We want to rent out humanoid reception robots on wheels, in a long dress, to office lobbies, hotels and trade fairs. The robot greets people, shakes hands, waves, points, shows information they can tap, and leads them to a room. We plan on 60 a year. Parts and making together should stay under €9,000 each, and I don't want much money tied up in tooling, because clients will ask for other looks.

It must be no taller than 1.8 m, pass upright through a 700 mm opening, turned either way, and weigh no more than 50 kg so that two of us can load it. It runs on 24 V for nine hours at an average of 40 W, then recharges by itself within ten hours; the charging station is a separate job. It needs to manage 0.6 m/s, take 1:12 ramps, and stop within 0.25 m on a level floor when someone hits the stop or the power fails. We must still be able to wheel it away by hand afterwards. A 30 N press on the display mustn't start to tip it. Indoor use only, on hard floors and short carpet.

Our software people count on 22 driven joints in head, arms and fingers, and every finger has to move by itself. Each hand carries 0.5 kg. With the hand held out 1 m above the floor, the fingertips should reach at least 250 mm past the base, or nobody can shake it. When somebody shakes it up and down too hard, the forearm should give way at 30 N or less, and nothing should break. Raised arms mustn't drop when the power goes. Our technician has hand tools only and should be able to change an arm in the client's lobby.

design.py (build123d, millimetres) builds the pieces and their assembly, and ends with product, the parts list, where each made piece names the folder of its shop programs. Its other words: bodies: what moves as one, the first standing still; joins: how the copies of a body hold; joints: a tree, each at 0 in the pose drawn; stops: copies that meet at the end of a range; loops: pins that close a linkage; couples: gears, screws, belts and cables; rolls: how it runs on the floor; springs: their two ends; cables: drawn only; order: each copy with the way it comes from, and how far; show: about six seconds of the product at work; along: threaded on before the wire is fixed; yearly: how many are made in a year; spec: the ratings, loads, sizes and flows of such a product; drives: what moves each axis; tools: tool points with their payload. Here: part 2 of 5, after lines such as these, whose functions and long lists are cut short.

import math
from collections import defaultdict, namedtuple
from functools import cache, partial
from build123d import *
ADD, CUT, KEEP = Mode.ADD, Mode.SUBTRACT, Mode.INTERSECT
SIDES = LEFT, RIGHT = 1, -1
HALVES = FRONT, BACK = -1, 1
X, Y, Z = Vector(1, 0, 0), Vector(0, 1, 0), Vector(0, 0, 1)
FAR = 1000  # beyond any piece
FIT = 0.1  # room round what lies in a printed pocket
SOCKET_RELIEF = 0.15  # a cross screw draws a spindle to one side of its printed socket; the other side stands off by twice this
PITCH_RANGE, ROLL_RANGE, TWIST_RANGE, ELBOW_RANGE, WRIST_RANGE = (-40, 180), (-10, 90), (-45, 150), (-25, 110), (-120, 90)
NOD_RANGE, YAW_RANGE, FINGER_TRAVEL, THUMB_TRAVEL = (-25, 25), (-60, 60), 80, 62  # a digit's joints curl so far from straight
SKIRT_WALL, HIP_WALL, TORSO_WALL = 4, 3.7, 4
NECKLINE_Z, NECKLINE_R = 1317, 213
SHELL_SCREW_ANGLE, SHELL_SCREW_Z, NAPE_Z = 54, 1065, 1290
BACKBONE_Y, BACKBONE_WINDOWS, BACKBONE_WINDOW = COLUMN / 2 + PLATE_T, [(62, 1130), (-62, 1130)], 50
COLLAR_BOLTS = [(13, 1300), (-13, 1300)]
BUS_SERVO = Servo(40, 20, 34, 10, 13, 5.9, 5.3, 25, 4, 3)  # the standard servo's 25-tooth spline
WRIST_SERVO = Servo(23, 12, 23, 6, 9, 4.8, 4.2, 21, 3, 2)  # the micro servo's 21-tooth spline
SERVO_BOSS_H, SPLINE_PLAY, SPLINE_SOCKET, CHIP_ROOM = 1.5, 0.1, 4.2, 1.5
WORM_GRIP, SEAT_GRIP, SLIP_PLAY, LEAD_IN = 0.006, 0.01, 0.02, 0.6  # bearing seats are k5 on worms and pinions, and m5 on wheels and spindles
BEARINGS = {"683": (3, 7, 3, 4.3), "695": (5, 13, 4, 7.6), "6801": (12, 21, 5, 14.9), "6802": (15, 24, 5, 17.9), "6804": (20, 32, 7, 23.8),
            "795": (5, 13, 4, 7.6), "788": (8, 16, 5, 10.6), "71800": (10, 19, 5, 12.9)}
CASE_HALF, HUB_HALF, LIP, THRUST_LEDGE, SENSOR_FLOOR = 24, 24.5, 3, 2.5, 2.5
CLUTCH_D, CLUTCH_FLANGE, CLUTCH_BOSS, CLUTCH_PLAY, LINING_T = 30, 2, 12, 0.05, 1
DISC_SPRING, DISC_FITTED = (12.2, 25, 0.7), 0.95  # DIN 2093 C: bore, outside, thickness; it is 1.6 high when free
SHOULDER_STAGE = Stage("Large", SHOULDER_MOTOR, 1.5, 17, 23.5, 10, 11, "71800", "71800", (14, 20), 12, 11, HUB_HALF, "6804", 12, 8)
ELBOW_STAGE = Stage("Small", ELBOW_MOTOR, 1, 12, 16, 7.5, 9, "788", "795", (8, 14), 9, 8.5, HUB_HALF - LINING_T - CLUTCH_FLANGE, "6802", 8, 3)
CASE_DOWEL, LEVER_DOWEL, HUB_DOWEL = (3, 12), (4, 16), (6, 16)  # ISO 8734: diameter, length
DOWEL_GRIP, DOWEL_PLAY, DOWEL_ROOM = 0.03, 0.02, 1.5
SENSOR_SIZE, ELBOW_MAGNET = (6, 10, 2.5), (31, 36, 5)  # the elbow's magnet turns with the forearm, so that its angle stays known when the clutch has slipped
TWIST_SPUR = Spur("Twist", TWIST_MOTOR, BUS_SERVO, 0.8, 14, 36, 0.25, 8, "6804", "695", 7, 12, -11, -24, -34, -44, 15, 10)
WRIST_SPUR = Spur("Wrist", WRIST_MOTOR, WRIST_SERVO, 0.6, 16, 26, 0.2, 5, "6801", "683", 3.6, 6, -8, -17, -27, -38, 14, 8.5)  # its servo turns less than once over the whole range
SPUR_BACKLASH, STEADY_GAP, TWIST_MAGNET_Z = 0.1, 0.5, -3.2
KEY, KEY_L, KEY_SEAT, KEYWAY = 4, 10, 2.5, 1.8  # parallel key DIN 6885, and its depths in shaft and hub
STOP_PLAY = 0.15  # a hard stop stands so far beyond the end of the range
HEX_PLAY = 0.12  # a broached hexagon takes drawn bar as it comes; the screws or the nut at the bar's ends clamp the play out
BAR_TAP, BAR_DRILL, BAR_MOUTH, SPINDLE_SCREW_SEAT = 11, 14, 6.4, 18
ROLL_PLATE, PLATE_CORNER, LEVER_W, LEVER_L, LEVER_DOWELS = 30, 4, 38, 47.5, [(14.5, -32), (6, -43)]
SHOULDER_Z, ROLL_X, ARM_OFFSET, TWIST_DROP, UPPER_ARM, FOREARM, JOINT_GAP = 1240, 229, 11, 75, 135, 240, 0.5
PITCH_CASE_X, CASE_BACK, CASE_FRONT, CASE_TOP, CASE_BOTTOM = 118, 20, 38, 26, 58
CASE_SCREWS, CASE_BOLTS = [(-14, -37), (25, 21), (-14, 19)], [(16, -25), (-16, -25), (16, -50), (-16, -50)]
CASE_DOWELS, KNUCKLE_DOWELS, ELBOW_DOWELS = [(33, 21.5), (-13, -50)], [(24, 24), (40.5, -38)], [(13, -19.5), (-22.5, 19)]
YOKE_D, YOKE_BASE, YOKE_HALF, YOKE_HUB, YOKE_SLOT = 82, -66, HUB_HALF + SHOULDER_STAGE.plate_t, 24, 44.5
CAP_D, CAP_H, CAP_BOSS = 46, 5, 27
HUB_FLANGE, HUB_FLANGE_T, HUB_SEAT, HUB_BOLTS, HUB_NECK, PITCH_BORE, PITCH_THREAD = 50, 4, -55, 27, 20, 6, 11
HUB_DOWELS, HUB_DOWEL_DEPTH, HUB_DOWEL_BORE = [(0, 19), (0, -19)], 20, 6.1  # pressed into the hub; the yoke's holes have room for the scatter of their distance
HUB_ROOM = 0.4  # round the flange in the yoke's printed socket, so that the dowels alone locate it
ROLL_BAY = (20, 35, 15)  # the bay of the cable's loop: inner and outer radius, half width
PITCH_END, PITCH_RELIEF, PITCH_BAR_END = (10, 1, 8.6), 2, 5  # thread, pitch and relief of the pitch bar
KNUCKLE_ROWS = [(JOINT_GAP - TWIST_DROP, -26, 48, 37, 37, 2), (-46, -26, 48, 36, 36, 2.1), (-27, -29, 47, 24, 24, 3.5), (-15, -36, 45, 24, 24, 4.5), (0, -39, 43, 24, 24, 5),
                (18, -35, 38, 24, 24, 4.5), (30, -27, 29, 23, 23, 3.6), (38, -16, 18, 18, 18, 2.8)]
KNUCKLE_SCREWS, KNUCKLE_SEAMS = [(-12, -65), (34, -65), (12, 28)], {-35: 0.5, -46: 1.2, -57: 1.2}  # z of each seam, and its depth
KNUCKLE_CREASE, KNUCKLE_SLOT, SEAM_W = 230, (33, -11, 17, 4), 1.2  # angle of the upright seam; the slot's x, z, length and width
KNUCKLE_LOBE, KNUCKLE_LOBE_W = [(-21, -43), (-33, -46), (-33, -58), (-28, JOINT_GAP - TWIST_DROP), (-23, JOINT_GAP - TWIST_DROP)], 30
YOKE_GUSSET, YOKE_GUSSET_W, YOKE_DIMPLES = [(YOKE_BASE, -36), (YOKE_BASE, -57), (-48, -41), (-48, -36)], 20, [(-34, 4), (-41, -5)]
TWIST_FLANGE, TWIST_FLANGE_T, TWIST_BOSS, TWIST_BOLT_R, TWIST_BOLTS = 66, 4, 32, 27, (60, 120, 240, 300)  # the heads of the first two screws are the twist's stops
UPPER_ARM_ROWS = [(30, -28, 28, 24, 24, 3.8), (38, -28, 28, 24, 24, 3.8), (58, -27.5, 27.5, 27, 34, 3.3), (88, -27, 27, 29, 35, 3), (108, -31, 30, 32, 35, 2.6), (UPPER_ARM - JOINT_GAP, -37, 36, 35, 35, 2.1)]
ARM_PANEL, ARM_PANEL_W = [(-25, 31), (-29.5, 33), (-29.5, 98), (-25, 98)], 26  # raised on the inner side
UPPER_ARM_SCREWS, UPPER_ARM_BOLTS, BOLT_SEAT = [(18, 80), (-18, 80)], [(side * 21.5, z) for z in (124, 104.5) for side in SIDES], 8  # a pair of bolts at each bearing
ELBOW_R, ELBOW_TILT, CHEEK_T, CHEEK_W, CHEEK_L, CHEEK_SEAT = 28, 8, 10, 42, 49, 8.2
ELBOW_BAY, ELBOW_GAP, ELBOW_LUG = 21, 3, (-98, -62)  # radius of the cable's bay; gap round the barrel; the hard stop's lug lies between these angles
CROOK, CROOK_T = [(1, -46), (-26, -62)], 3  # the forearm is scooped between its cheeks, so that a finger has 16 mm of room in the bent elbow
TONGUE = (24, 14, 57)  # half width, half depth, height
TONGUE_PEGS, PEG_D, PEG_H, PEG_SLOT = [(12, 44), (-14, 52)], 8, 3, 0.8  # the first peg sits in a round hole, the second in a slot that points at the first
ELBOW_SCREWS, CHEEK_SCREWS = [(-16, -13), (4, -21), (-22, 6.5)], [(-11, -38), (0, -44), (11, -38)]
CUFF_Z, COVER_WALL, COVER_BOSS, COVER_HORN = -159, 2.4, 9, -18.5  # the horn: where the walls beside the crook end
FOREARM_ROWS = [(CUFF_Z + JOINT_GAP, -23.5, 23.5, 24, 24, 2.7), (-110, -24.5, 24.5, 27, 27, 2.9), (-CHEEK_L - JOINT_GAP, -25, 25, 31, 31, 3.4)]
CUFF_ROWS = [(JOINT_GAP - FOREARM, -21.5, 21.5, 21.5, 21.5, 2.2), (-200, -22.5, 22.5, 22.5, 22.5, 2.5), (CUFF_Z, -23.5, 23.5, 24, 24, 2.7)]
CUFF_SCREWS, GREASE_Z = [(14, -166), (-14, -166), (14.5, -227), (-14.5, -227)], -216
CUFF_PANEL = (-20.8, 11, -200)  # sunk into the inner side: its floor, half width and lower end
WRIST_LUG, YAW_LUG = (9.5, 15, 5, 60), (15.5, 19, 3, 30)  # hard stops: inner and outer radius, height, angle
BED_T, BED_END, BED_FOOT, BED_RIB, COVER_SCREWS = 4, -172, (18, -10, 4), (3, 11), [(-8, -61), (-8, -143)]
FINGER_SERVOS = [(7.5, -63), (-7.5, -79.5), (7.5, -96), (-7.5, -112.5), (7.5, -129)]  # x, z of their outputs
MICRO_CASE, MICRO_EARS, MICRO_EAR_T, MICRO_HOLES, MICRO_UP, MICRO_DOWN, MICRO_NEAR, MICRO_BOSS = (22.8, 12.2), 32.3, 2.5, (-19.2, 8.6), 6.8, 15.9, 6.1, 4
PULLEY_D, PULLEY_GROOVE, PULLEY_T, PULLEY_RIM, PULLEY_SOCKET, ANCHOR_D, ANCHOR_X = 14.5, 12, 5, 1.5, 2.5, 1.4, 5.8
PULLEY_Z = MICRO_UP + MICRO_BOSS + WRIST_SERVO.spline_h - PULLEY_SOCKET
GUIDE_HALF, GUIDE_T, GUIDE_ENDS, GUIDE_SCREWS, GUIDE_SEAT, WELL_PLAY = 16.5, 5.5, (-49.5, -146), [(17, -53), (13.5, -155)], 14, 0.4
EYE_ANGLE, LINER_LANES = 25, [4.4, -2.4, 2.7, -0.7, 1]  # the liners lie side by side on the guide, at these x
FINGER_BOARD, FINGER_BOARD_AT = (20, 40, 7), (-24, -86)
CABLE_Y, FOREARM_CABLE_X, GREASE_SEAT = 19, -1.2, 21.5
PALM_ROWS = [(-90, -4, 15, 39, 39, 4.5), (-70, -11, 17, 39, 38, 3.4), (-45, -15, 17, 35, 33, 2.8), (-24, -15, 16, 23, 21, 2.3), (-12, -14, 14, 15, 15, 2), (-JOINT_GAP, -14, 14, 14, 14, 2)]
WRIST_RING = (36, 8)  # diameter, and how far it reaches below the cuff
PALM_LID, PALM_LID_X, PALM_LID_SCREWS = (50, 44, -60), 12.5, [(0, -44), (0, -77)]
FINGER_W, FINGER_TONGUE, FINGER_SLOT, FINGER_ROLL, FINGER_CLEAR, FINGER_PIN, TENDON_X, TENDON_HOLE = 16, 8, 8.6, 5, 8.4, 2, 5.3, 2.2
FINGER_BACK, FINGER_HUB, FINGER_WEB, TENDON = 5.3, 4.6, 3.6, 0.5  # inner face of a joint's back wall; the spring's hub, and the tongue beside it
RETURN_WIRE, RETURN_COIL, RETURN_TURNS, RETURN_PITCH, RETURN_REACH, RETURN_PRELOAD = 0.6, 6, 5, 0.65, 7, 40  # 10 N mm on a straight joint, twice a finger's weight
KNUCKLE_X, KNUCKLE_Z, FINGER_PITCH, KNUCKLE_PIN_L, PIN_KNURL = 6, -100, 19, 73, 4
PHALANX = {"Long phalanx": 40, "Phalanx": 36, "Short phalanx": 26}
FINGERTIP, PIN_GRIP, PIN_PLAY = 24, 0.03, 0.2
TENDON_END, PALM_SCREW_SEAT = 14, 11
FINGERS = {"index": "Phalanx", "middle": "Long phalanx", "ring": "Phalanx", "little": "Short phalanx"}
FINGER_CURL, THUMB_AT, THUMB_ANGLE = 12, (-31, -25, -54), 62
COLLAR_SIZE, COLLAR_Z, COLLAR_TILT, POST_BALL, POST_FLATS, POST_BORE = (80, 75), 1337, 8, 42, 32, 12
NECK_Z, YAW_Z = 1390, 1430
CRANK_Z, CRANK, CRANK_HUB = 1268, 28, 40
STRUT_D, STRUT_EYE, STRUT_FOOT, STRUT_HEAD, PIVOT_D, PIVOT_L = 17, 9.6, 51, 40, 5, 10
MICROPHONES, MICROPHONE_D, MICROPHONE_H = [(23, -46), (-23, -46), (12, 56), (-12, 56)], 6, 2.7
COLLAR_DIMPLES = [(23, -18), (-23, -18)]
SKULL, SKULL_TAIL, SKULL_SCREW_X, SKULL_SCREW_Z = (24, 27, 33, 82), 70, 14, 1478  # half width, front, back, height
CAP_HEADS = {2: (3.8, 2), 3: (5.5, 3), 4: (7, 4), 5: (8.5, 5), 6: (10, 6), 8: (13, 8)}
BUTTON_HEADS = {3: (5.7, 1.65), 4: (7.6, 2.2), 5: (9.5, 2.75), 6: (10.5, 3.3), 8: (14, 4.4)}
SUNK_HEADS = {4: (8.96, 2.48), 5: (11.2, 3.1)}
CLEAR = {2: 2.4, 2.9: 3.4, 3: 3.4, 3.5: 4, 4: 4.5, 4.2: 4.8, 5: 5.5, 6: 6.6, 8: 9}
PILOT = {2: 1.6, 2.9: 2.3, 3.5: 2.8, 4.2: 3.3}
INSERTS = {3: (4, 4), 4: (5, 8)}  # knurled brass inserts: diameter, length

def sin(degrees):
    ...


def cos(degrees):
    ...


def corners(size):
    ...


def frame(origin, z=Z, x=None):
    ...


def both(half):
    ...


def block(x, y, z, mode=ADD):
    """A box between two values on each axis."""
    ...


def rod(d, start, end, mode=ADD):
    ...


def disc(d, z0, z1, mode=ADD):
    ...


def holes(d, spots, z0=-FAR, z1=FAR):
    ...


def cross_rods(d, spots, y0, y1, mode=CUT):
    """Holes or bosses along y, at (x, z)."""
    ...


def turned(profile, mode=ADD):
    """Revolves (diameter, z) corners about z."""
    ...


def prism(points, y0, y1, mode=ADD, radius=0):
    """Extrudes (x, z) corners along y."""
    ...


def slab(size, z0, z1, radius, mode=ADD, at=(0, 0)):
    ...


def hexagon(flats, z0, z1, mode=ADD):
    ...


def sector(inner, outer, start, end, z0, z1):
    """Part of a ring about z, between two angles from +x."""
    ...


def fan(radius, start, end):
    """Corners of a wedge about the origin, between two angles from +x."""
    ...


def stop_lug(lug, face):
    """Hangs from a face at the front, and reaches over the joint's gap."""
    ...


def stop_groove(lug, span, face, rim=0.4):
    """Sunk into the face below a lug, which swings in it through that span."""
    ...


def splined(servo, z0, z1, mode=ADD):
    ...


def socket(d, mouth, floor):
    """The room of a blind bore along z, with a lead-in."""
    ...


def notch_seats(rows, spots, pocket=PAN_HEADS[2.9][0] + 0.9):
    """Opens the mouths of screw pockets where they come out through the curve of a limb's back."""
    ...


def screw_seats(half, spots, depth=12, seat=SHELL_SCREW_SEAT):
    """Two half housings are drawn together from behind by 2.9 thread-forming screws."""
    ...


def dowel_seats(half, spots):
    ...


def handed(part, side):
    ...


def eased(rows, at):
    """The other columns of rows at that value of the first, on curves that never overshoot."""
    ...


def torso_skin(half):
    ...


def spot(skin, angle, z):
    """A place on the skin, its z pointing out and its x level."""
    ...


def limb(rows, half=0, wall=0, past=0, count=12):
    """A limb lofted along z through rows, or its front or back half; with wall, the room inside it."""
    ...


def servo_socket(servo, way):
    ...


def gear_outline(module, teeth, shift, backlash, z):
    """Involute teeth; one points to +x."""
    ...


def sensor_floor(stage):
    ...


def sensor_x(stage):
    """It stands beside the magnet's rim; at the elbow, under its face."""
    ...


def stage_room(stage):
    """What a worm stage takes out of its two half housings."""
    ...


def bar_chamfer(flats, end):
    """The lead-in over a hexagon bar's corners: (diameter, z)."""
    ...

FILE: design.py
@cache
def make_hex_bar(flats, length):
    """Ties a worm wheel to what it turns. Screws in its ends clamp that against the wheel's hubs, so that nothing has play."""
    with BuildPart() as bar:
        hexagon(flats, *both(length / 2))
        turned([(0, length / 2), *bar_chamfer(flats, length / 2), *bar_chamfer(flats, -length / 2)[::-1], (0, -length / 2)], KEEP)
        for way in (1, -1):
            bore = [(0, 0), (BAR_MOUTH, 0), (5, (BAR_MOUTH - 5) / 2), (5, BAR_TAP), (4.2, BAR_TAP), (4.2, BAR_DRILL), (0, BAR_DRILL + 1.3)]
            turned([(d, way * (length / 2 - depth)) for d, depth in bore], CUT)
    return bar.part


CLUTCH_L = CLUTCH_FLANGE + LINING_T + ELBOW_STAGE.plate_t + DISC_FITTED
CLUTCH_PROFILE = [(CLUTCH_BOSS - CLUTCH_PLAY - 0.6, CLUTCH_L), (CLUTCH_BOSS - CLUTCH_PLAY, CLUTCH_L - 0.3), (CLUTCH_BOSS - CLUTCH_PLAY, CLUTCH_FLANGE), (CLUTCH_D, CLUTCH_FLANGE), (CLUTCH_D, 0)]
ROLL_BAR, ELBOW_BAR, NECK_BAR = 2 * YOKE_HALF - 1, 2 * (ELBOW_STAGE.hub_end + CLUTCH_L) - 0.6, 2 * CRANK_HUB - 0.4


@cache
def make_drive_plate():
    """Bonded into a cheek of the yoke, and clamped against the roll wheel's hub by the shoulder cap."""
    with BuildPart() as plate:
        slab((ROLL_PLATE, ROLL_PLATE), 0, SHOULDER_STAGE.plate_t, PLATE_CORNER)
        hexagon(SHOULDER_STAGE.hexagon + HEX_PLAY, 0, SHOULDER_STAGE.plate_t, CUT)
    return plate.part


@cache
def make_clutch_hub():
    """Clamped against the elbow wheel's hub. Its flange drives the lining, and the length of its boss sets the disc spring."""
    with BuildPart() as hub:
        turned([(0, CLUTCH_L), *CLUTCH_PROFILE, (0, 0)])
        hexagon(ELBOW_STAGE.hexagon + HEX_PLAY, 0, CLUTCH_L, CUT)
    return hub.part


def lever_outline(grow):
    with BuildSketch() as outline:
        Circle(LEVER_W / 2 + grow)
        Rectangle(LEVER_W + 2 * grow, LEVER_L + grow, align=(Align.CENTER, Align.MAX))
        fillet(outline.vertices().group_by(Axis.Y)[0], 8 + grow)
    return outline.sketch


@cache
def make_elbow_lever():
    """Turns on the clutch hub, and carries the forearm by two dowels. Two of the cheek's screws are tapped into it; the third draws it onto the servo bed."""
    with BuildPart() as lever:
        extrude(lever_outline(0), ELBOW_STAGE.plate_t, dir=Z)
        holes(CLUTCH_BOSS, [(0, 0)])
        holes(LEVER_DOWEL[0] + DOWEL_PLAY, LEVER_DOWELS)
        holes(3, CHEEK_SCREWS[:2])
        holes(CLEAR[3], CHEEK_SCREWS[2:])
    return lever.part


# ---------------------------------------------------------------- Spur stages: spindle on z, its plain end at +z, servo at +x

def spur_centres(spur):
    return spur.module * (spur.pinion + spur.wheel) / 2


def steady_z(spur):
    """Where the pinion's own bearing stands, beyond its teeth."""
    return spur.gear_z + spur.face + STEADY_GAP


def spindle_profile(spur):
    """The blank, from its tail to its inner end. The teeth stand between the bearings, and each bearing against a shoulder."""
    bore, _, width, ring = BEARINGS[spur.bearing]
    collar = round(min(ring - 0.3, spur.module * (spur.wheel - 2.5 - 2 * spur.shift) - 0.3), 1)
    tail, seat, outside, top = bore - SLIP_PLAY, bore + SEAT_GRIP, spur.module * (spur.wheel + 2 - 2 * spur.shift), spur.gear_z + spur.face
    return [(bore - 1, spur.tail), (tail, spur.tail - 0.5), (tail, spur.upper + width + 0.5), (seat, spur.upper + width), (seat, spur.upper), (collar, spur.upper), (collar, top), (outside, top),
            (outside, spur.gear_z), (collar, spur.gear_z), (collar, spur.lower + width), (seat, spur.lower + width), (seat, spur.lower + 0.5), (bore - 1, spur.lower)]


KEY_PLACE = frame((KEY_SEAT - BEARINGS[TWIST_SPUR.bearing][0] / 2, 0, TWIST_SPUR.tail / 2), -X, Z)


def keyway(z0, z1, play):
    block((-BEARINGS[TWIST_SPUR.bearing][0] / 2 - KEYWAY, 0), both(KEY / 2 + play), (z0, z1), CUT)


@cache
def make_spindle(spur):
    outside = max(spindle_profile(spur))[0]
    with BuildPart() as spindle:
        extrude(Face(gear_outline(spur.module, spur.wheel, -spur.shift, SPUR_BACKLASH, spur.gear_z)), spur.face, dir=Z)
        turned([(0, spur.tail), *[corner for corner in spindle_profile(spur) if corner[0] < outside], (0, spur.lower)])
        disc(spur.bore, spur.lower, spur.tail, CUT)
        rod(spur.servo.screw + 1, (0, 0, spur.cross), (FAR, 0, spur.cross), CUT)  # tapped for the screw that fixes it
        if spur is TWIST_SPUR:
            with BuildSketch(KEY_PLACE) as keyseat:
                SlotOverall(KEY_L, KEY)
            extrude(keyseat.sketch, KEY, mode=CUT)
    return spindle.part


def pinion_profile(spur):
    """The blank, from its journal to its hub on the servo's spline."""
    journal, _, width, ring = BEARINGS[spur.steady]
    hub, outside = round(spur.module * (spur.pinion - 2.5 + 2 * spur.shift) - 0.4, 1), spur.module * (spur.pinion + 2 + 2 * spur.shift)
    seat, top, neck, end = steady_z(spur), spur.gear_z + spur.face, spur.lower - 1, spur.servo_z + SERVO_BOSS_H + 0.3
    return [(journal - 0.6, seat + width), (journal + WORM_GRIP, seat + width - 0.3), (journal + WORM_GRIP, seat), (ring - 0.3, seat), (ring - 0.3, top), (outside, top),
            (outside, spur.gear_z), (spur.shank, spur.gear_z), (spur.shank, neck), (hub, neck), (hub, end + 0.3), (hub - 0.6, end)]


def pinion_floor(spur):
    return spur.servo_z + SERVO_BOSS_H + spur.servo.spline_h + FIT


@cache
def make_pinion(spur):
    """Runs in a bearing of its own beside its teeth, so that the servo's spline takes the torque and a quarter of the tooth force."""
    profile, pilot, floor = pinion_profile(spur), spur.servo.spline_root + SPLINE_PLAY, pinion_floor(spur)
    outside, end = max(profile)[0], profile[-1][1]
    with BuildPart() as pinion:
        extrude(Face(gear_outline(spur.module, spur.pinion, spur.shift, SPUR_BACKLASH, spur.gear_z)), spur.face, dir=Z)
        turned([(0, profile[0][1]), *[corner for corner in profile if corner[0] < outside], (0, end)])
        disc(pilot, end, floor + CHIP_ROOM / 2, CUT)
        splined(spur.servo, end, floor, CUT)
    return pinion.part


@cache
def spur_room(spur):
    """What a spur stage takes out of two half housings that part on x = 0."""
    (_, outside, width, _), (_, steady, steady_w, _) = BEARINGS[spur.bearing], BEARINGS[spur.steady]
    servo, centres, seat, top = spur.servo, spur_centres(spur), steady_z(spur), spur.gear_z + spur.face
    pinion, hub = max(pinion_profile(spur))[0] + 1.2, pinion_profile(spur)[-2][0] + 1.2
    with BuildPart() as room:
        for z in (spur.lower, spur.upper):
            disc(outside, z - FIT, z + width + FIT)
        disc(outside - 3, spur.lower - 1, 1)
        disc(outside + 1.5, spur.gear_z - 1, top + 0.6)
        disc(outside - 3, spur.servo_z + 4, spur.lower)
        block((-outside / 2 - 3, 0), both(pinion / 2), (spur.servo_z - 1, spur.lower - 1))
        for d, z0, z1 in ((hub, spur.servo_z - 1, spur.lower - FIT), (spur.shank + 1.2, spur.lower - 1, spur.gear_z), (pinion, spur.gear_z - 1, seat - FIT),
                          (steady, seat - FIT, seat + steady_w + FIT), (steady - 2, seat, seat + steady_w + 0.4), (servo.boss + 1, spur.servo_z - 1, spur.servo_z + SERVO_BOSS_H + 0.5)):
            block((0, centres), both(d / 2), (z0, z1))  # the pinion and its bearing are laid in from the parting face
            rod(d, (centres, 0, z0), (centres, 0, z1))
        block((0, outside / 2), both(steady / 2), (seat, spur.upper))  # opens the web between the seats of the pinion's and the spindle's bearings
        with Locations((centres, 0, spur.servo_z)):
            block((servo.near - servo.length - FIT, servo.near + FIT), both(servo.width / 2 + FIT), (-servo.height - FIT, FIT))
            with Locations(servo_socket(servo, 0)):
                block((-20 if servo is BUS_SERVO else -10, 8), both(servo.width / 2 + 7), both(5))  # room for the plugs
        block((centres + servo.near - servo.length - (12 if servo is BUS_SERVO else 9.5), 0), both(6), (spur.servo_z - servo.height + 4, spur.servo_z + 8))  # cable and tendon way
        if servo is BUS_SERVO:
            block((centres + servo.near - servo.length - 12, centres + servo.near - servo.length), both(15.5), (spur.servo_z - servo.height + 4, spur.servo_z - 4))
    return room.part


# ---------------------------------------------------------------- Shoulder

CASE_STAGE = frame((0, 0, 0), -Z, X)  # a worm stage with its servo below


@cache
def make_gear_case(half):
    """Housing of a pitch drive; its back, at -x, is screwed to the backbone"""
    with BuildPart() as case:
        prism([(-CASE_BACK, CASE_TOP), (CASE_FRONT, CASE_TOP), (CASE_FRONT, -CASE_BOTTOM), (-CASE_BACK, -CASE_BOTTOM)], 0, half * CASE_HALF, radius=3)
        add(CASE_STAGE * stage_room(SHOULDER_STAGE), mode=CUT)
        block((-4, 12), (0, half * FAR), (-49, -41), CUT)  # window for the servo's plugs
        prism([(-18, 0), (-8, 0), (-8, -20), (3, -38), (3, -44), (-3, -44), (-3, -38), (-18, -19)], half * sensor_floor(SHOULDER_STAGE), half * FAR, CUT)  # groove for the angle sensor's lead
        block((16, CASE_FRONT - 3), (half * 13, half * FAR), (-CASE_BOTTOM + 3, -20), CUT)
        screw_seats(half, CASE_SCREWS)
        dowel_seats(half, CASE_DOWELS)
        for y, z in CASE_BOLTS:
            if y * half > 0:
                rod(PILOT[4.2], (-CASE_BACK, y, z), (-CASE_BACK + 14, y, z), CUT)
    return case.part


HUB_PLACE = frame((HUB_SEAT, 0, 0), X, Y)
PITCH_HUB_L = ROLL_X + HUB_SEAT - PITCH_CASE_X - HUB_HALF
PITCH_BAR_L = PITCH_HUB_L + 2 * HUB_HALF - 0.5


@cache
def make_pitch_hub():
    """Its flange seats in the yoke on z = 0, and turns it by two dowels"""
    with BuildPart() as hub:
        turned([(0, 0), *pitch_hub_profile()[::-1], (0, -PITCH_HUB_L)])
        hexagon(SHOULDER_STAGE.hexagon + HEX_PLAY, -PITCH_HUB_L, 0, CUT)
        holes(CLEAR[4], corners((HUB_BOLTS, HUB_BOLTS)))
        holes(HUB_DOWEL[0] - DOWEL_GRIP, HUB_DOWELS)
    return hub.part


def pitch_hub_profile():
    return [(HUB_NECK - 1, -PITCH_HUB_L), (HUB_NECK, 0.5 - PITCH_HUB_L), (HUB_NECK, -HUB_FLANGE_T), (HUB_FLANGE - 1, -HUB_FLANGE_T), (HUB_FLANGE, 0.5 - HUB_FLANGE_T), (HUB_FLANGE, 0)]


@cache
def make_pitch_bar():
    """Hollow for the arm's cable, with an M10 x 1 end"""
    end, groove, (thread, _, relief) = -PITCH_BAR_L - PITCH_THREAD, -PITCH_BAR_L - PITCH_RELIEF, PITCH_END
    with BuildPart() as bar:
        hexagon(SHOULDER_STAGE.hexagon, -PITCH_BAR_L, PITCH_BAR_END)
        turned([(0, end), (relief, end), (thread, end + (thread - relief) / 2), (thread, groove), (relief, groove), (relief, -PITCH_BAR_L), (0, -PITCH_BAR_L)])
        disc(PITCH_BORE, end, PITCH_BAR_END, CUT)
    return bar.part


@cache
def make_yoke():
    """Turns with the shoulder's pitch, and carries the knuckle between its cheeks. Origin on the roll axis."""
    top = YOKE_D / 2 + 1
    with BuildPart() as yoke:
        with BuildSketch(Plane.XZ):
            Polygon((YOKE_BASE, -top), (-48, -top), (-36, -22), (0, -22), (0, YOKE_HUB), (-12, top), (YOKE_BASE, top), align=None)
            Circle(YOKE_HUB)
        extrude(amount=YOKE_HALF, both=True)
        rod(YOKE_D, (YOKE_BASE, 0, 0), (YOKE_HUB + 1, 0, 0), KEEP)
        prism(YOKE_GUSSET, *both(YOKE_GUSSET_W / 2))
        cross_rods(2 * YOKE_SLOT, [(0, 0)], *both(HUB_HALF + FIT))
        block((-24, FAR), both(HUB_HALF + FIT), both(FAR), CUT)
        block((-YOKE_SLOT + 1, 0), both(HUB_HALF + FIT), (-FAR, 0), CUT)
        with BuildSketch(Plane.XZ):  # windows for the drive plates
            RectangleRounded(ROLL_PLATE + 2 * FIT, ROLL_PLATE + 2 * FIT, PLATE_CORNER)
        extrude(amount=FAR, both=True, mode=CUT)
        for way in HALVES:
            prism([(-58, -10), (-27, -10), (-27, 12), (-58, 12)], way * (YOKE_HALF - 1.5), way * (YOKE_HALF + 1), CUT, 4)  # sunk panel
            cross_rods(3, YOKE_DIMPLES, way * (YOKE_HALF - 3.5), way * YOKE_HALF)
        cross_rods(6, [(-49, 3)], *both(FAR))  # a tie for the cable passes here
        add(frame((0, 0, 0), X) * socket(HUB_FLANGE + 2 * HUB_ROOM, YOKE_BASE, HUB_SEAT), mode=CUT)
        rod(24, (YOKE_BASE, 0, 0), (-30, 0, 0), CUT)
        with Locations(HUB_PLACE):
            holes(INSERTS[4][0], corners((HUB_BOLTS, HUB_BOLTS)), 0, INSERTS[4][1] + 1)
            holes(HUB_DOWEL_BORE, HUB_DOWELS, 0, HUB_DOWEL_DEPTH)
    return yoke.part


CAP_PROFILE = [(CAP_BOSS - 3, CAP_H), (CAP_BOSS, CAP_H - 1.5), (CAP_BOSS, 2.5), (CAP_D - 2, 2.5), (CAP_D, 1.5), (CAP_D, 0)]


@cache
def make_shoulder_cap():
    head = SUNK_HEADS[5][0]
    with BuildPart() as cap:
        turned([(head, CAP_H), *CAP_PROFILE, (CLEAR[5], 0), (CLEAR[5], CAP_H - (head - CLEAR[5]) / 2)])
    return cap.part


TWIST_BOLT_SPOTS = [(TWIST_BOLT_R * cos(angle), TWIST_BOLT_R * sin(angle)) for angle in TWIST_BOLTS]
TWIST_SEAT = JOINT_GAP + TWIST_FLANGE_T
TWIST_HUB_PROFILE = [(TWIST_BOSS - 1, TWIST_SPUR.tail), (TWIST_BOSS, TWIST_SPUR.tail - 0.5), (TWIST_BOSS, TWIST_SEAT), (TWIST_FLANGE - 1, TWIST_SEAT), (TWIST_FLANGE, TWIST_SEAT - 0.5),
                     (TWIST_FLANGE, JOINT_GAP)]


def hub_screw_place():
    return frame((0, TWIST_BOSS / 2, TWIST_SPUR.cross), Y)


@cache
def make_twist_hub():
    """Screwed under both halves of the knuckle, it takes the twist spindle with its key. Origin on the twist's joint face"""
    bore, (head, high) = BEARINGS[TWIST_SPUR.bearing][0], SUNK_HEADS[4]
    with BuildPart() as hub:
        turned([(bore, TWIST_SPUR.tail), *TWIST_HUB_PROFILE, (bore + 1, JOINT_GAP), (bore, JOINT_GAP + 0.5)])
        with Locations(Rot(0, 0, 90)):
            keyway(0, TWIST_SPUR.tail, 0.01)
        holes(CLEAR[4], TWIST_BOLT_SPOTS)
        with Locations(hub_screw_place()):
            disc(CLEAR[4], -TWIST_BOSS / 2, 0, CUT)
        with Locations(hub_screw_place(), *[frame((*at, JOINT_GAP), -Z) for at in TWIST_BOLT_SPOTS[2:]]):
            Cone(2, head / 2, high, align=(Align.CENTER, Align.CENTER, Align.MAX), mode=CUT)
    return hub.part


def ring_seam(rows, z, depth):
    """A groove round a limb."""
    with BuildPart() as seam:
        block(both(FAR), both(FAR), (z - SEAM_W / 2, z + SEAM_W / 2))
        add(limb([(z + rise, *eased(rows, z)) for rise in both(SEAM_W)], wall=depth, count=1), mode=CUT)
    return seam.part


@cache
def make_knuckle(half, side=LEFT):
    """The white shoulder: housing of the roll drive and seat of the twist hub. Origin on the roll axis."""
    if side == RIGHT:
        return handed(make_knuckle(half), side)
    tail = TWIST_SPUR.tail - TWIST_DROP
    with BuildPart() as inner:
        add(CASE_STAGE * stage_room(SHOULDER_STAGE))
        with BuildSketch(Plane.XZ):  # the cable's loop rolls in this bay round the wheel
            Circle(ROLL_BAY[1])
            Circle(ROLL_BAY[0], mode=CUT)
            Polygon((2, 0), (6, 60), (-60, 60), (-60, -60), (-9, -60), (-9, 0), align=None, mode=KEEP)
        extrude(amount=ROLL_BAY[2], both=True)
        prism([(-27, -4), (-20, 20), (2, 27), (2, 50), (-50, 50), (-50, -16)], -3, 3)  # its mouth, open over the whole roll
        block((-22, -9), both(ROLL_BAY[2]), (tail, -25))
        block((-10, 8), both(16), (-49, -41))
        block((-12, ARM_OFFSET + 6), both(5), (tail, -52))
        block((-29, -23), both(CASE_HALF + 1), both(3))  # way for the angle sensor's lead
        with Locations((ARM_OFFSET, 0, -TWIST_DROP)):
            add(socket(TWIST_FLANGE + 2 * FIT, JOINT_GAP, TWIST_SEAT))
            disc(TWIST_BOSS + 2 * FIT, 0, TWIST_SPUR.tail + FIT)
            for x, y in TWIST_BOLT_SPOTS:
                rod(INSERTS[4][0], (x, y, 0), (x, y, TWIST_SEAT + INSERTS[4][1] + 1.5))
    with BuildPart() as knuckle:
        add(limb(KNUCKLE_ROWS, half, count=28))
        for z, depth in KNUCKLE_SEAMS.items():
            add(ring_seam(KNUCKLE_ROWS, z, depth), mode=CUT)
        prism(KNUCKLE_LOBE, 0, half * KNUCKLE_LOBE_W / 2, radius=2)
        add(inner.part, mode=CUT)
        if half == FRONT:
            add(Pos(ARM_OFFSET, 0) * sector(TWIST_FLANGE / 2 + 2, TWIST_FLANGE, KNUCKLE_CREASE - 1.5, KNUCKLE_CREASE + 1.5, -TWIST_DROP, max(KNUCKLE_SEAMS)), mode=CUT)
            with BuildSketch(Plane.XZ.offset(CASE_HALF - 6)) as slot:
                with Locations(KNUCKLE_SLOT[:2]):
                    SlotOverall(*KNUCKLE_SLOT[2:], rotation=90)
            extrude(slot.sketch, FAR, mode=CUT)
        screw_seats(half, KNUCKLE_SCREWS)
        dowel_seats(half, KNUCKLE_DOWELS)
        if half == BACK:
            notch_seats(KNUCKLE_ROWS, KNUCKLE_SCREWS[:2])
            with Locations((ARM_OFFSET, 0, -TWIST_DROP)):  # way to the hub's cross screw
                cross_rods(SUNK_HEADS[4][0] + 0.5, [(0, TWIST_SPUR.cross)], 0, FAR)
                block(both(3.5), (0, TWIST_FLANGE / 2 - 0.5), (0, TWIST_SPUR.cross), CUT)
    return knuckle.part


# ---------------------------------------------------------------- Upper arm and elbow; origin on the elbow's axis

ELBOW_FRAME = Rot(0, -ELBOW_TILT, 0)
TWIST_FRAME = frame((0, 0, UPPER_ARM), Z, Y)


def tongue(grow, y0, y1, mode):
    wide, _, high = TONGUE
    with BuildSketch(Plane.XY.offset(20)) as section:
        RectangleRounded(2 * (wide + grow), 2 * (TONGUE[1] + grow), 5)
        with Locations((0, (y0 + y1) / 2)):
            Rectangle(FAR, abs(y1 - y0), mode=KEEP)
    extrude(section.sketch, high + grow - 20, mode=mode)

@cache
def make_elbow_case(half):
    """The white barrel: housing of the elbow drive, with a tongue that the upper arm's halves clasp."""
    shoulder, floor, past = UPPER_ARM_ROWS[0][0] - JOINT_GAP, sensor_floor(ELBOW_STAGE), math.degrees(STOP_PLAY / ELBOW_R)
    with BuildPart() as case:
        cross_rods(2 * ELBOW_R, [(0, 0)], 0, half * CASE_HALF, ADD)
        prism([(-27, 0), (27, 0), (27, shoulder), (-27, shoulder)], 0, half * CASE_HALF)
        fillet(case.edges().filter_by(Axis.Z).group_by(Axis.Y)[0 if half == FRONT else -1], 2)
        tongue(0, 0, half * FAR, ADD)
        cross_rods(PEG_D, TONGUE_PEGS, half * TONGUE[1], half * (TONGUE[1] + PEG_H), ADD)
        add(ELBOW_FRAME * stage_room(ELBOW_STAGE), mode=CUT)
        cross_rods(2 * ELBOW_BAY, [(0, 0)], half * floor, half * FAR)  # the cable's bay, under the cheek
        prism(fan(2 * ELBOW_R, ELBOW_LUG[0] - ELBOW_RANGE[1] - past, ELBOW_LUG[1] - ELBOW_RANGE[0] + past), half * floor, half * FAR, CUT)  # the ends of its mouth are the hard stops
        block((-8, 4), (half * floor, half * (CABLE_Y + 2.5)), (0, shoulder), CUT)
        screw_seats(half, ELBOW_SCREWS)
        dowel_seats(half, ELBOW_DOWELS)
    return case.part


@cache
def make_upper_arm(half, side=LEFT):
    if side == RIGHT:
        return handed(make_upper_arm(half), side)
    (first_x, first_z), (second_x, second_z) = TONGUE_PEGS
    with BuildPart() as inner:
        add(TWIST_FRAME * spur_room(TWIST_SPUR))
        tongue(FIT, -FAR, FAR, ADD)
        with BuildSketch(Plane.XZ) as peg_seats:
            with Locations((first_x, first_z)):
                Circle(PEG_D / 2 + FIT)
            with Locations((second_x, second_z)):
                SlotCenterToCenter(PEG_SLOT, PEG_D + 2 * FIT, rotation=math.degrees(math.atan2(first_z - second_z, first_x - second_x)))
        extrude(peg_seats.sketch, TONGUE[1] + PEG_H + 0.3, both=True)
        block((-7, 5), both(CABLE_Y + 2.2), (20, 62))  # cable ways, in front and behind
        block((-17, 0), both(CABLE_Y + 0.5), (36, 46))
        prism([(4, 49), (17, 62), (4, 62)], -CABLE_Y - 2.2, -TONGUE[1])
        slab((40, 36), 86, 96, 8, at=(0, -2))  # hollow round the servo's top
        slab((40, 36), 62, 74, 8, at=(0, -2))
        with Locations((0, 0, UPPER_ARM)):
            head, high = CAP_HEADS[4]
            past = math.degrees(math.asin((head / 2 + STOP_PLAY) / TWIST_BOLT_R))
            add(sector(TWIST_BOLT_R - head / 2 - 0.4, TWIST_BOLT_R + head / 2 + 0.4, TWIST_BOLTS[0] - TWIST_RANGE[1] - past, TWIST_BOLTS[1] - TWIST_RANGE[0] + past, -high, 0))  # the stops swing here
        with Locations(TWIST_FRAME):  # pocket of the angle sensor, and the way for its lead
            back = sensor_x(TWIST_SPUR) - SENSOR_SIZE[0] / 2
            block((back - FIT, 0), both(SENSOR_SIZE[1] / 2 + 0.3), (TWIST_MAGNET_Z, 0))
            block((-BEARINGS[TWIST_SPUR.bearing][1] / 2, 0), both(SENSOR_SIZE[1] / 2 + 0.3), (TWIST_SPUR.upper, 0))
            block((back - 2, 0), both(1.5), (TWIST_SPUR.servo_z, 0))
    with BuildPart() as arm:
        add(limb(UPPER_ARM_ROWS, half, count=16))
        prism(ARM_PANEL, 0, half * ARM_PANEL_W / 2)
        add(inner.part, mode=CUT)
        screw_seats(half, UPPER_ARM_SCREWS)
        if half == BACK:
            notch_seats(UPPER_ARM_ROWS, UPPER_ARM_SCREWS)
            cross_rods(CLEAR[4], UPPER_ARM_BOLTS, -1, BOLT_SEAT)
            cross_rods(CAP_HEADS[4][0] + 0.8, UPPER_ARM_BOLTS, BOLT_SEAT, FAR)
            notch_seats(UPPER_ARM_ROWS, UPPER_ARM_BOLTS, CAP_HEADS[4][0] + 0.8)
        else:
            cross_rods(INSERTS[4][0], UPPER_ARM_BOLTS, 1, -INSERTS[4][1] - 2)
    return arm.part


@cache
def make_elbow_cheek():
    """Its inner face lies on z = 0; the forearm is toward -y."""
    with BuildPart() as cheek:
        with BuildSketch() as outline:
            Circle(ELBOW_R)
            with Locations((0, -CHEEK_L / 2)):
                RectangleRounded(CHEEK_W, CHEEK_L, 9)
            fillet(outline.vertices().filter_by(lambda v: abs(math.hypot(v.X, v.Y) - ELBOW_R) < 0.01 and v.Y < -1), 20)
        extrude(amount=CHEEK_T)
        chamfer(cheek.edges().group_by(Axis.Z)[-1], 2)
        extrude(lever_outline(2 * FIT), ELBOW_STAGE.plate_t, dir=Z, mode=CUT)
        disc(DISC_SPRING[1] + 1, 0, ELBOW_STAGE.plate_t + 1.4, CUT)  # room for the clutch's spring, washer and screw
        disc(16, 0, CHEEK_SEAT, CUT)
        holes(CLEAR[3], CHEEK_SCREWS)
        holes(BUTTON_HEADS[3][0] + 0.5, CHEEK_SCREWS, CHEEK_SEAT)
    return cheek.part


# ---------------------------------------------------------------- Forearm; origin on the elbow's axis

WRIST_FRAME = frame((0, 0, -FOREARM), -Z, -Y)


def finger_servo_place(x, z):
    return frame((x, 0, z), Y, Z)


def scoop(half_width, start=CROOK[0][0]):
    """Clears what lies above the crook, from that x on."""
    (x0, z0), (x1, z1) = CROOK
    prism([(start, z0 + (z1 - z0) * (start - x0) / (x1 - x0)), (x1, z1), (x1, 0), (start, 0)], *both(half_width), CUT)


@cache
def make_servo_bed(side=LEFT):
    """The forearm's bone: a post between the elbow's levers, a plate that shuts the crook, windows for five servos, a foot in the cuff."""
    if side == RIGHT:
        return handed(make_servo_bed(), side)
    neck, (foot, foot_front, foot_back), (across, length) = -CHEEK_L, BED_FOOT, LEVER_DOWEL
    with BuildPart() as crook:
        prism([*CROOK, *[(x, z - CROOK_T) for x, z in CROOK[::-1]]], *both(HUB_HALF))
        add(limb(FOREARM_ROWS, wall=COVER_WALL + 0.3, past=4, count=6), mode=KEEP)
    with BuildPart() as lug:  # the elbow's hard stop
        prism(fan(ELBOW_R + ELBOW_GAP + 1, *ELBOW_LUG), sensor_floor(ELBOW_STAGE) + JOINT_GAP, HUB_HALF)
        cross_rods(2 * (ELBOW_BAY + JOINT_GAP), [(0, 0)], *both(FAR))
    with BuildPart() as bed:
        block((CROOK[0][0], CHEEK_W / 2), both(HUB_HALF), (neck, -25))
        cross_rods(2 * (ELBOW_R + ELBOW_GAP), [(0, 0)], *both(FAR))
        block(both(foot), (-BED_T, 0), (BED_END, neck))
        for way in SIDES:
            block((way * (foot - BED_RIB[0]), way * foot), (foot_front, BED_RIB[1]), (CUFF_Z + JOINT_GAP, neck))  # ribs against payload and tendons
        block(both(foot), (foot_front, foot_back), (BED_END, CUFF_Z + 7))
        scoop(FAR)
        add([crook.part, lug.part])
        with Locations(*[finger_servo_place(*at) for at in FINGER_SERVOS]):
            with Locations((MICRO_NEAR - MICRO_CASE[0] / 2, 0)):
                Box(MICRO_CASE[0] + 0.4, MICRO_CASE[1] + 0.4, 30, mode=CUT)
            holes(PILOT[2], [(x, 0) for x in MICRO_HOLES], -BED_T - 1, 1)
        cross_rods(CLEAR[2.9], COVER_SCREWS + CUFF_SCREWS[:2], *both(FAR))
        for way in HALVES:
            cross_rods(across - DOWEL_GRIP, LEVER_DOWELS, way * HUB_HALF, way * (HUB_HALF + ELBOW_STAGE.plate_t - length - DOWEL_ROOM))
            cross_rods(INSERTS[3][0], CHEEK_SCREWS[2:], way * HUB_HALF, way * (HUB_HALF - INSERTS[3][1] - 2))
        slab((4.4, 12.4), neck - 6, 0, 2, CUT, at=(FOREARM_CABLE_X, -CABLE_Y - 4))  # the bus is laid in from the side
        for x, z in GUIDE_SCREWS:
            block((x - 3, x + 3), (0, BED_RIB[1]), (z - 3, z + 4))
        cross_rods(PILOT[2], GUIDE_SCREWS, BED_RIB[1], BED_RIB[1] - 7)
    return bed.part


def tendon_eye(x, z):
    """Where a tendon leaves its pulley, enters the guide, and comes out of it."""
    rim, groove = x - math.copysign(PULLEY_GROOVE + TENDON, x) / 2, PULLEY_Z + PULLEY_T / 2
    well = Vector(rim, groove, z - (PULLEY_D - PULLEY_GROOVE) * 2)
    return Vector(rim, groove, z), well, well + Vector(0, sin(EYE_ANGLE), -cos(EYE_ANGLE)) * ((BED_RIB[1] + GUIDE_T - groove) / sin(EYE_ANGLE))


@cache
def make_tendon_guide(side=LEFT):
    """Lies on the bed's ribs. Its wells keep the tendons in the pulleys' grooves, and a liner's ferrule seats in each eye"""
    if side == RIGHT:
        return handed(make_tendon_guide(), side)
    (top, bottom), ((head_x, head_z), (ear_x, ear_z)), under, notch = GUIDE_ENDS, GUIDE_SCREWS, BED_RIB[1], COVER_SCREWS[0][1] - 7
    with BuildPart() as guide:
        prism([(-GUIDE_HALF, notch), (-2.5, notch), (-2.5, top - 2.5), (1.5, top), (head_x + 3, top), (head_x + 3, head_z - 4), (GUIDE_HALF, head_z - 8), (GUIDE_HALF, ear_z - 3),
               (ear_x - 4, ear_z - 3), (ear_x - 4, bottom), (-2, bottom), (-2, bottom + 10), (-GUIDE_HALF, bottom + 10)], under, under + GUIDE_T, radius=2)
        cross_rods(PULLEY_D + 2 * WELL_PLAY, FINGER_SERVOS, 0, FAR)
        for x, z in FINGER_SERVOS:
            _, well, mouth = tendon_eye(x, z)
            cross_rods(TENDON_HOLE, [(well.X + math.copysign(TENDON_HOLE / 2 + 0.6, x), well.Z - 0.6)], 0, FAR)  # blunts the corner between eye and well
            rod(TENDON_HOLE, well - (mouth - well) * 0.5, mouth + (mouth - well) * 0.5, CUT)
        cross_rods(CLEAR[2], GUIDE_SCREWS, 0, FAR)
        for (x, z), way in zip(GUIDE_SCREWS, (1, -1)):
            block((x - 2.5, FAR), (GUIDE_SEAT, FAR), (z - way * 2.5, z + way * 10), CUT)  # the heads lie below the cover
    return guide.part


@cache
def make_forearm_cover(half, side=LEFT):
    if side == RIGHT:
        return handed(make_forearm_cover(half), side)
    face = -BED_T if half == FRONT else 0
    board_y, board_z = FINGER_BOARD_AT
    with BuildPart() as inner:
        add(limb(FOREARM_ROWS, wall=COVER_WALL, past=1, count=6))
        cross_rods(COVER_BOSS, COVER_SCREWS, face, half * FAR)  # bosses
        if half == FRONT:
            block(both(FINGER_BOARD[0] / 2), (board_y, -FAR), (board_z - FINGER_BOARD[1] / 2, board_z + FINGER_BOARD[1] / 2), CUT)  # seat of the finger board
    with BuildPart() as cover:
        add(limb(FOREARM_ROWS, half, count=6))
        add(inner.part, mode=CUT)
        scoop(HUB_HALF + FIT)
        scoop(FAR, COVER_HORN)
        screw_seats(half, COVER_SCREWS, depth=14)
    return cover.part


@cache
def make_cuff(half, side=LEFT):
    """Housing of the wrist drive."""
    if side == RIGHT:
        return handed(make_cuff(half), side)
    (foot, foot_front, foot_back), (floor, wide, end) = BED_FOOT, CUFF_PANEL
    with BuildPart() as inner:
        add(WRIST_FRAME * spur_room(WRIST_SPUR))
        block(both(foot + FIT), (foot_front, foot_back), (BED_END - FIT, CUFF_Z + 1))
        block(both(8.5), (0, 15), (-186, CUFF_Z + 1))  # the tendons' way
        block((-10, -5), (-15, 0), (-190, CUFF_Z + 1))  # the wrist servo's lead
    with BuildPart() as cuff:
        add(limb(CUFF_ROWS, half, count=6))
        add(inner.part, mode=CUT)
        block((-FAR, floor), both(wide), (end, CUFF_Z), CUT)
        screw_seats(half, CUFF_SCREWS[:2], depth=18.5, seat=8)
        screw_seats(half, CUFF_SCREWS[2:], depth=9, seat=5)
        if half == BACK:
            notch_seats(CUFF_ROWS, CUFF_SCREWS)
        else:  # grease hole of the wrist gears, shut by a screw
            cross_rods(PILOT[2], [(0, GREASE_Z)], 0, -FAR)
            cross_rods(5, [(0, GREASE_Z)], -GREASE_SEAT, -FAR)
            stop_lug(WRIST_LUG, JOINT_GAP - FOREARM)
    return cuff.part


# ---------------------------------------------------------------- Hand; a digit's segments hang down z from a pin on y, and curl toward -x

def finger_body(top, bottom):
    slab((FINGER_W, FINGER_W), bottom, top, 5)


def finger_fork(z):
    """Ends a body that reaches down to z in two round ears, with a back wall between them."""
    with BuildPart() as ears:
        finger_body(z, z - FINGER_W)
        cross_rods(FINGER_W, [(0, z)], *both(FAR), KEEP)
    add(ears.part)
    block((-FINGER_W, FINGER_BACK), both(FINGER_SLOT / 2), (z, z + FINGER_CLEAR), CUT)
    block(both(FINGER_W), both(FINGER_SLOT / 2), (z - FINGER_W, z), CUT)
    cross_rods(FINGER_PIN - PIN_GRIP, [(0, z)], *both(FINGER_W))


def finger_tongue():
    """Beside its web is the hub of the return spring. Its back wall butts against the fork's when the joint is straight."""
    web = -FINGER_TONGUE / 2, FINGER_WEB - FINGER_TONGUE / 2
    with BuildPart() as wall:
        finger_body(-FIT, -FINGER_CLEAR)
        block((FINGER_BACK, FINGER_W), both(FINGER_TONGUE / 2), both(FINGER_W), KEEP)
    add(wall.part)
    cross_rods(2 * FINGER_ROLL, [(0, 0)], *web, ADD)
    block((1.2 - FINGER_ROLL, FINGER_BACK), web, (-FINGER_CLEAR, -FIT))
    cross_rods(FINGER_HUB, [(0, 0)], *both(FINGER_TONGUE / 2), ADD)
    cross_rods(FINGER_PIN + PIN_PLAY, [(0, 0)], *both(FINGER_W))


def tendon_hole(end):
    """On the inner side, with a flared mouth toward the joint."""
    with Locations((-TENDON_X, 0, -FINGER_CLEAR)):
        disc(TENDON_HOLE, end + FINGER_CLEAR, 0, CUT)
        Cone(TENDON_HOLE / 2, TENDON_HOLE / 2 + 0.35, 1, align=(Align.CENTER, Align.CENTER, Align.MAX), mode=CUT)


@cache
def make_phalanx(name):
    length = PHALANX[name]
    with BuildPart() as phalanx:
        finger_body(-FINGER_CLEAR, -length)
        finger_fork(-length)
        finger_tongue()
        tendon_hole(-length)
    return phalanx.part


@cache
def make_fingertip():
    with BuildPart() as tip:
        for z, size, corner in ((-FINGER_CLEAR, FINGER_W, 5), (-FINGERTIP, 12, 5.5)):
            with BuildSketch(Plane.XY.offset(z)):
                RectangleRounded(size, size, corner)
        loft()
        fillet(tip.edges().group_by(Axis.Z)[0], 4.5)
        finger_tongue()
        tendon_hole(-TENDON_END)
        rod(3.4, (-FINGER_W, 0, -TENDON_END), (0, 0, -TENDON_END), CUT)  # the tendon's crimp lies here
    return tip.part


def return_legs():
    """A return spring's two legs in the frame of the joint's fork, from their tips on the back walls to the coil, and the angle through which it is wound."""
    tip = Vector(FINGER_BACK - RETURN_WIRE / 2, 0, RETURN_REACH)
    behind = math.degrees(math.acos(RETURN_COIL / 2 / tip.length) - math.atan2(tip.Z, tip.X))
    wound = 360 * RETURN_TURNS - 2 * behind + FINGER_CURL
    first = FINGER_WEB - FINGER_TONGUE / 2 + 0.3 + RETURN_WIRE / 2
    leg = [tip, Vector(RETURN_COIL / 2, 0, 0).rotate(Axis.Y, behind)]
    return [p + Y * first for p in leg], [Vector(p.X, first + RETURN_PITCH * wound / 360, -p.Z).rotate(Axis.Y, FINGER_CURL) for p in leg], wound


@cache
def make_return_spring():
    """Straightens one joint of a digit; its coils are drawn as a ring"""
    upper, lower, _ = return_legs()
    with BuildPart() as spring:
        ends = upper[0].Y - RETURN_WIRE / 2, lower[0].Y + RETURN_WIRE / 2
        cross_rods(RETURN_COIL + RETURN_WIRE, [(0, 0)], *ends, ADD)
        cross_rods(RETURN_COIL - RETURN_WIRE, [(0, 0)], *ends)
        for tip, root in (upper, lower):
            rod(RETURN_WIRE - 0.02, tip, root)
    return spring.part


def tendon_travel(curl):
    """What a joint takes in as it curls: the tendon runs straight between the holes on both sides."""
    return 2 * (FINGER_CLEAR * (1 - cos(curl / 2)) + TENDON_X * sin(curl / 2))


THUMB_FRAME = Pos(THUMB_AT) * Rot(0, THUMB_ANGLE, 0) * Rot(0, 0, 180)
KNUCKLE_YS = [(k - 1.5) * FINGER_PITCH for k in range(len(FINGERS))]


def palm_lid_outline(grow):
    wide, high, middle = PALM_LID
    with BuildSketch(Plane.YZ.offset(PALM_LID_X)) as outline:
        with Locations((0, middle)):
            RectangleRounded(wide + 2 * grow, high + 2 * grow, 9 + grow)
    return outline.sketch


@cache
def knuckle_fork(length):
    with BuildPart() as fork:
        finger_body(length, 0)
        finger_fork(0)
    return fork.part


@cache
def make_palm(side=LEFT):
    """Origin on the wrist's axis, at the cuff's end."""
    if side == RIGHT:
        return handed(make_palm(), side)
    (wide, high, middle), (ring, ring_end) = PALM_LID, WRIST_RING
    with BuildPart() as ball:  # of the thumb
        for z, size, corner in ((FINGER_CLEAR + 0.5, (FINGER_W + 0.4, FINGER_W + 0.4), 5), (24, (24, 20), 8), (40, (22, 16), 7)):
            with BuildSketch(Plane.XY.offset(z)):
                with Locations((-(z - FINGER_CLEAR) * 0.12, -(z - FINGER_CLEAR) * 0.4)):
                    RectangleRounded(*size, corner)
        loft()
    with BuildPart() as inner:
        add(Pos(0, -SOCKET_RELIEF) * socket(BEARINGS[WRIST_SPUR.bearing][0] + FIT + 2 * SOCKET_RELIEF, -JOINT_GAP, -WRIST_SPUR.tail))
        disc(WRIST_SPUR.bore + 1, -42, -WRIST_SPUR.tail)
        with BuildSketch(Plane.YZ.offset(-3)):  # the tendons spread in this pocket
            with Locations((0, middle)):
                RectangleRounded(wide - 5, high - 5, 7)
            with Locations(*PALM_LID_SCREWS[1:]):
                Rectangle(7, 9, mode=CUT)
            with Locations(*[(way * 23, PALM_LID_SCREWS[0][1] + 4) for way in SIDES]):
                RectangleRounded(15, 15, 3, mode=CUT)
        extrude(amount=FAR)
        extrude(palm_lid_outline(0.2), FAR)
        for y in KNUCKLE_YS:
            rod(TENDON_HOLE + 0.4, *palm_way(y))
        rod(TENDON_HOLE + 0.4, *thumb_way())
        cross_rods(FINGER_PIN + 2 * PIN_PLAY, [(KNUCKLE_X, KNUCKLE_Z)], *both(FINGER_PITCH / 2), ADD)  # the pin runs clear through the two innermost ears
        for y, z in palm_lid_screws():
            rod(PILOT[2], (PALM_LID_X + 1, y, z), (PALM_LID_X - 7, y, z))
        cross_rods(CLEAR[3], [(0, -WRIST_SPUR.cross)], 0, FAR, ADD)
        cross_rods(6.2, [(0, -WRIST_SPUR.cross)], PALM_SCREW_SEAT, FAR, ADD)
    with BuildPart() as palm:
        add(limb(PALM_ROWS, count=14))
        turned([(0, -JOINT_GAP), (ring, -JOINT_GAP), (ring, -ring_end), (ring - 10, -ring_end - 3), (0, -ring_end - 3)])  # the stop's groove lies in this ring
        add(THUMB_FRAME * ball.part)
        add(THUMB_FRAME * knuckle_fork(FINGER_CLEAR + 2))
        with Locations(*[(KNUCKLE_X, y, KNUCKLE_Z) for y in KNUCKLE_YS]):
            add(knuckle_fork(13))
        add(inner.part, mode=CUT)
        stop_groove(WRIST_LUG, [-end for end in WRIST_RANGE[::-1]], -JOINT_GAP)
    return palm.part


def palm_lid_screws():
    return [(19, PALM_LID_SCREWS[0][1]), (-19, PALM_LID_SCREWS[0][1]), PALM_LID_SCREWS[1]]


def palm_way(y):
    """A tendon's hole, from the palm's pocket, where its liner ends, to a finger's fork."""
    return Vector(KNUCKLE_X - TENDON_X, y * 0.6, -73), Vector(KNUCKLE_X - TENDON_X, y * 1.03, KNUCKLE_Z + FINGER_CLEAR - 1.5)


def thumb_way():
    return Vector(1, -12, -54), (THUMB_FRAME * Pos(-TENDON_X, 0.5, FINGER_CLEAR - 1.5)).position


@cache
def make_palm_lid(side=LEFT):
    if side == RIGHT:
        return handed(make_palm_lid(), side)
    with BuildPart() as lid:
        add(limb(PALM_ROWS, count=14))
        extrude(palm_lid_outline(0), FAR, mode=KEEP)
        for y, z in palm_lid_screws():
            rod(CLEAR[2], (0, y, z), (FAR, y, z), CUT)
            rod(4.4, (PALM_LID_X + 1.5, y, z), (FAR, y, z), CUT)
    return lid.part


@cache
def make_pulley():
    """Sits on a finger servo's spline"""
    with BuildPart() as pulley:
        turned([(CLEAR[2], 0), (PULLEY_D - 0.6, 0), (PULLEY_D, 0.3), (PULLEY_D, PULLEY_RIM), (PULLEY_GROOVE, PULLEY_RIM), (PULLEY_GROOVE, PULLEY_T - PULLEY_RIM),
                (PULLEY_D, PULLEY_T - PULLEY_RIM), (PULLEY_D, PULLEY_T), (CLEAR[2], PULLEY_T)])
        splined(WRIST_SERVO, 0, PULLEY_SOCKET, CUT)
        holes(ANCHOR_D, [(ANCHOR_X, 0)])  # the tendon comes up through here, and is clamped under the centre screw
    return pulley.part


# ---------------------------------------------------------------- Neck and head; origin on the floor under the robot's axis

def neckline(grow, mode):
    cross_rods(2 * (NECKLINE_R + grow), [(0, NECKLINE_Z + NECKLINE_R)], *both(FAR), mode)


@cache
def make_collar():
    """The white collar with the neck post."""
    nape = spot(torso_skin(BACK), 0, NAPE_Z) * Pos(0, 0, -TORSO_WALL - 0.3)
    with BuildPart() as collar:
        with BuildSketch(Plane.XY.offset(NECKLINE_Z - 5)):
            Ellipse(*COLLAR_SIZE)
        extrude(amount=50)
        split(bisect_by=Plane((0, 0, COLLAR_Z), z_dir=(0, -sin(COLLAR_TILT), cos(COLLAR_TILT))), keep=Keep.BOTTOM)
        fillet(collar.faces().sort_by(Axis.Z)[-1].edges(), 2)
        neckline(-0.5, KEEP)
        disc(POST_BALL, NECKLINE_Z + 3, NECK_Z)
        with Locations((0, 0, NECK_Z)):
            Sphere(POST_BALL / 2, arc_size1=0, align=(Align.CENTER, Align.CENTER, Align.MIN))
        block(both(20), (BACKBONE_Y, 46), (COLLAR_BOLTS[0][1] - 10, NECKLINE_Z + 3))  # lug on the backbone
        rod(12, nape.position, (nape * Pos(0, 0, -56)).position)  # boss for the back shell
        block(both(6), (40, 50), (NAPE_Z - 30, NAPE_Z + 5))
        rod(PILOT[3.5], nape.position, (nape * Pos(0, 0, -12)).position, CUT)
        cross_rods(PILOT[4.2], COLLAR_BOLTS, BACKBONE_Y, BACKBONE_Y + 15)
        for way in SIDES:
            block((way * POST_FLATS / 2, way * POST_BALL), both(POST_BALL), (NECK_Z - 16, NECK_Z + POST_BALL), CUT)
            rod(5, (way * POST_FLATS / 2, 0, NECK_Z), (0, 0, NECK_Z), CUT)
            slab((36, 52), NECKLINE_Z, NECK_Z, 11, CUT, at=(way * 46, 14))  # the struts' slots
        disc(POST_BORE, NECKLINE_Z - 5, NECK_Z + POST_BALL, CUT)
        with Locations((0, 0, NECK_Z)):
            Cone(POST_BORE / 2, 14, POST_BALL / 2, align=(Align.CENTER, Align.CENTER, Align.MIN), mode=CUT)
        holes(MICROPHONE_D + 2 * FIT, MICROPHONES, NECKLINE_Z - 1, NECK_Z)
        holes(4, COLLAR_DIMPLES, COLLAR_Z - 8, NECK_Z)
    return collar.part


def microphone_seat(x, y):
    return Vector(x, y, COLLAR_Z + y * sin(COLLAR_TILT) - MICROPHONE_H - 0.5)


@cache
def make_crank():
    """On the neck's hexagon bar, along z from the worm wheel's hub"""
    hub, arm = CRANK_HUB - HUB_HALF, STRUT_FOOT - HUB_HALF
    with BuildPart() as crank:
        with BuildSketch():
            Circle(13)
            with Locations((CRANK, 0)):
                Circle(7)
            make_hull()
        extrude(amount=hub)
        rod(13, (CRANK, 0, 0), (CRANK, 0, arm))
        hexagon(SHOULDER_STAGE.hexagon + 2 * FIT, 0, hub, CUT)
        holes(5, [(CRANK, 0)], arm - 9.5, arm)
    return crank.part


@cache
def make_strut():
    """Origin at the inner face of its lower eye; it leans toward -x."""
    rise, lean = NECK_Z - CRANK_Z, STRUT_HEAD - STRUT_FOOT
    middle = PIVOT_L / 2
    with BuildPart() as strut:
        for z, x, d in ((4, 0, STRUT_EYE - 0.6), (26, -1, 13), (60, -3.5, STRUT_D), (rise - 18, lean + 1.5, STRUT_D - 1), (rise - 4, lean, STRUT_EYE - 0.6)):
            with BuildSketch(Plane.XY.offset(z)):
                with Locations((middle + x, 0)):
                    Circle(d / 2)
        loft(ruled=True)
        for x, z in ((0, 0), (lean, rise)):
            rod(15, (x + middle - STRUT_EYE / 2, 0, z), (x + middle + STRUT_EYE / 2, 0, z))
            rod(PIVOT_D + 0.2, (x - 5, 0, z), (x + 15, 0, z), CUT)
    return strut.part


@cache
def make_neck_block():
    """Nods on the post and holds the head's spindle. Origin on the pitch axis."""
    top, inner = YAW_Z - NECK_Z - JOINT_GAP, POST_FLATS / 2 + 0.2
    floor = YAW_Z - NECK_Z - TWIST_SPUR.tail
    with BuildPart() as neck:
        disc(2 * SPINDLE_SCREW_SEAT + 2, floor - 3, top)
        block(both(inner + STRUT_EYE), both(11), (floor - 3, floor + 7))
        for way in SIDES:
            block((way * inner, way * (inner + STRUT_EYE)), both(11), (0, floor))
            rod(22, (way * inner, 0, 0), (way * (inner + STRUT_EYE), 0, 0))
            block((way * 21.8, way * (inner + STRUT_EYE)), (0, CRANK), both(7))
            block((way * 21.8, way * 32), (9, CRANK), both(7))
            rod(14, (way * 21.8, CRANK, 0), (way * STRUT_HEAD, CRANK, 0))
            rod(5, (way * STRUT_HEAD, CRANK, 0), (way * (STRUT_HEAD - 9.5), CRANK, 0), CUT)
        rod(PIVOT_D + 0.2, (-FAR, 0, 0), (FAR, 0, 0), CUT)
        add(Pos(0, -SOCKET_RELIEF) * socket(BEARINGS[TWIST_SPUR.bearing][0] + FIT + 2 * SOCKET_RELIEF, top, floor), mode=CUT)
        disc(TWIST_SPUR.bore + 2, floor - 3, floor, CUT)
        with Locations(Rot(0, 0, 90)):
            keyway(floor, top, FIT)
        cross_rods(CLEAR[4], [(0, floor + TWIST_SPUR.tail - TWIST_SPUR.cross)], 0, FAR)
        cross_rods(CAP_HEADS[4][0] + 0.8, [(0, floor + TWIST_SPUR.tail - TWIST_SPUR.cross)], SPINDLE_SCREW_SEAT, FAR)
        stop_groove(YAW_LUG, YAW_RANGE, top)
    return neck.part


YAW_FRAME = frame((0, 0, YAW_Z), -Z, Y)
SKULL_BOLTS = [(way * SKULL_SCREW_X, SKULL_SCREW_Z) for way in SIDES]
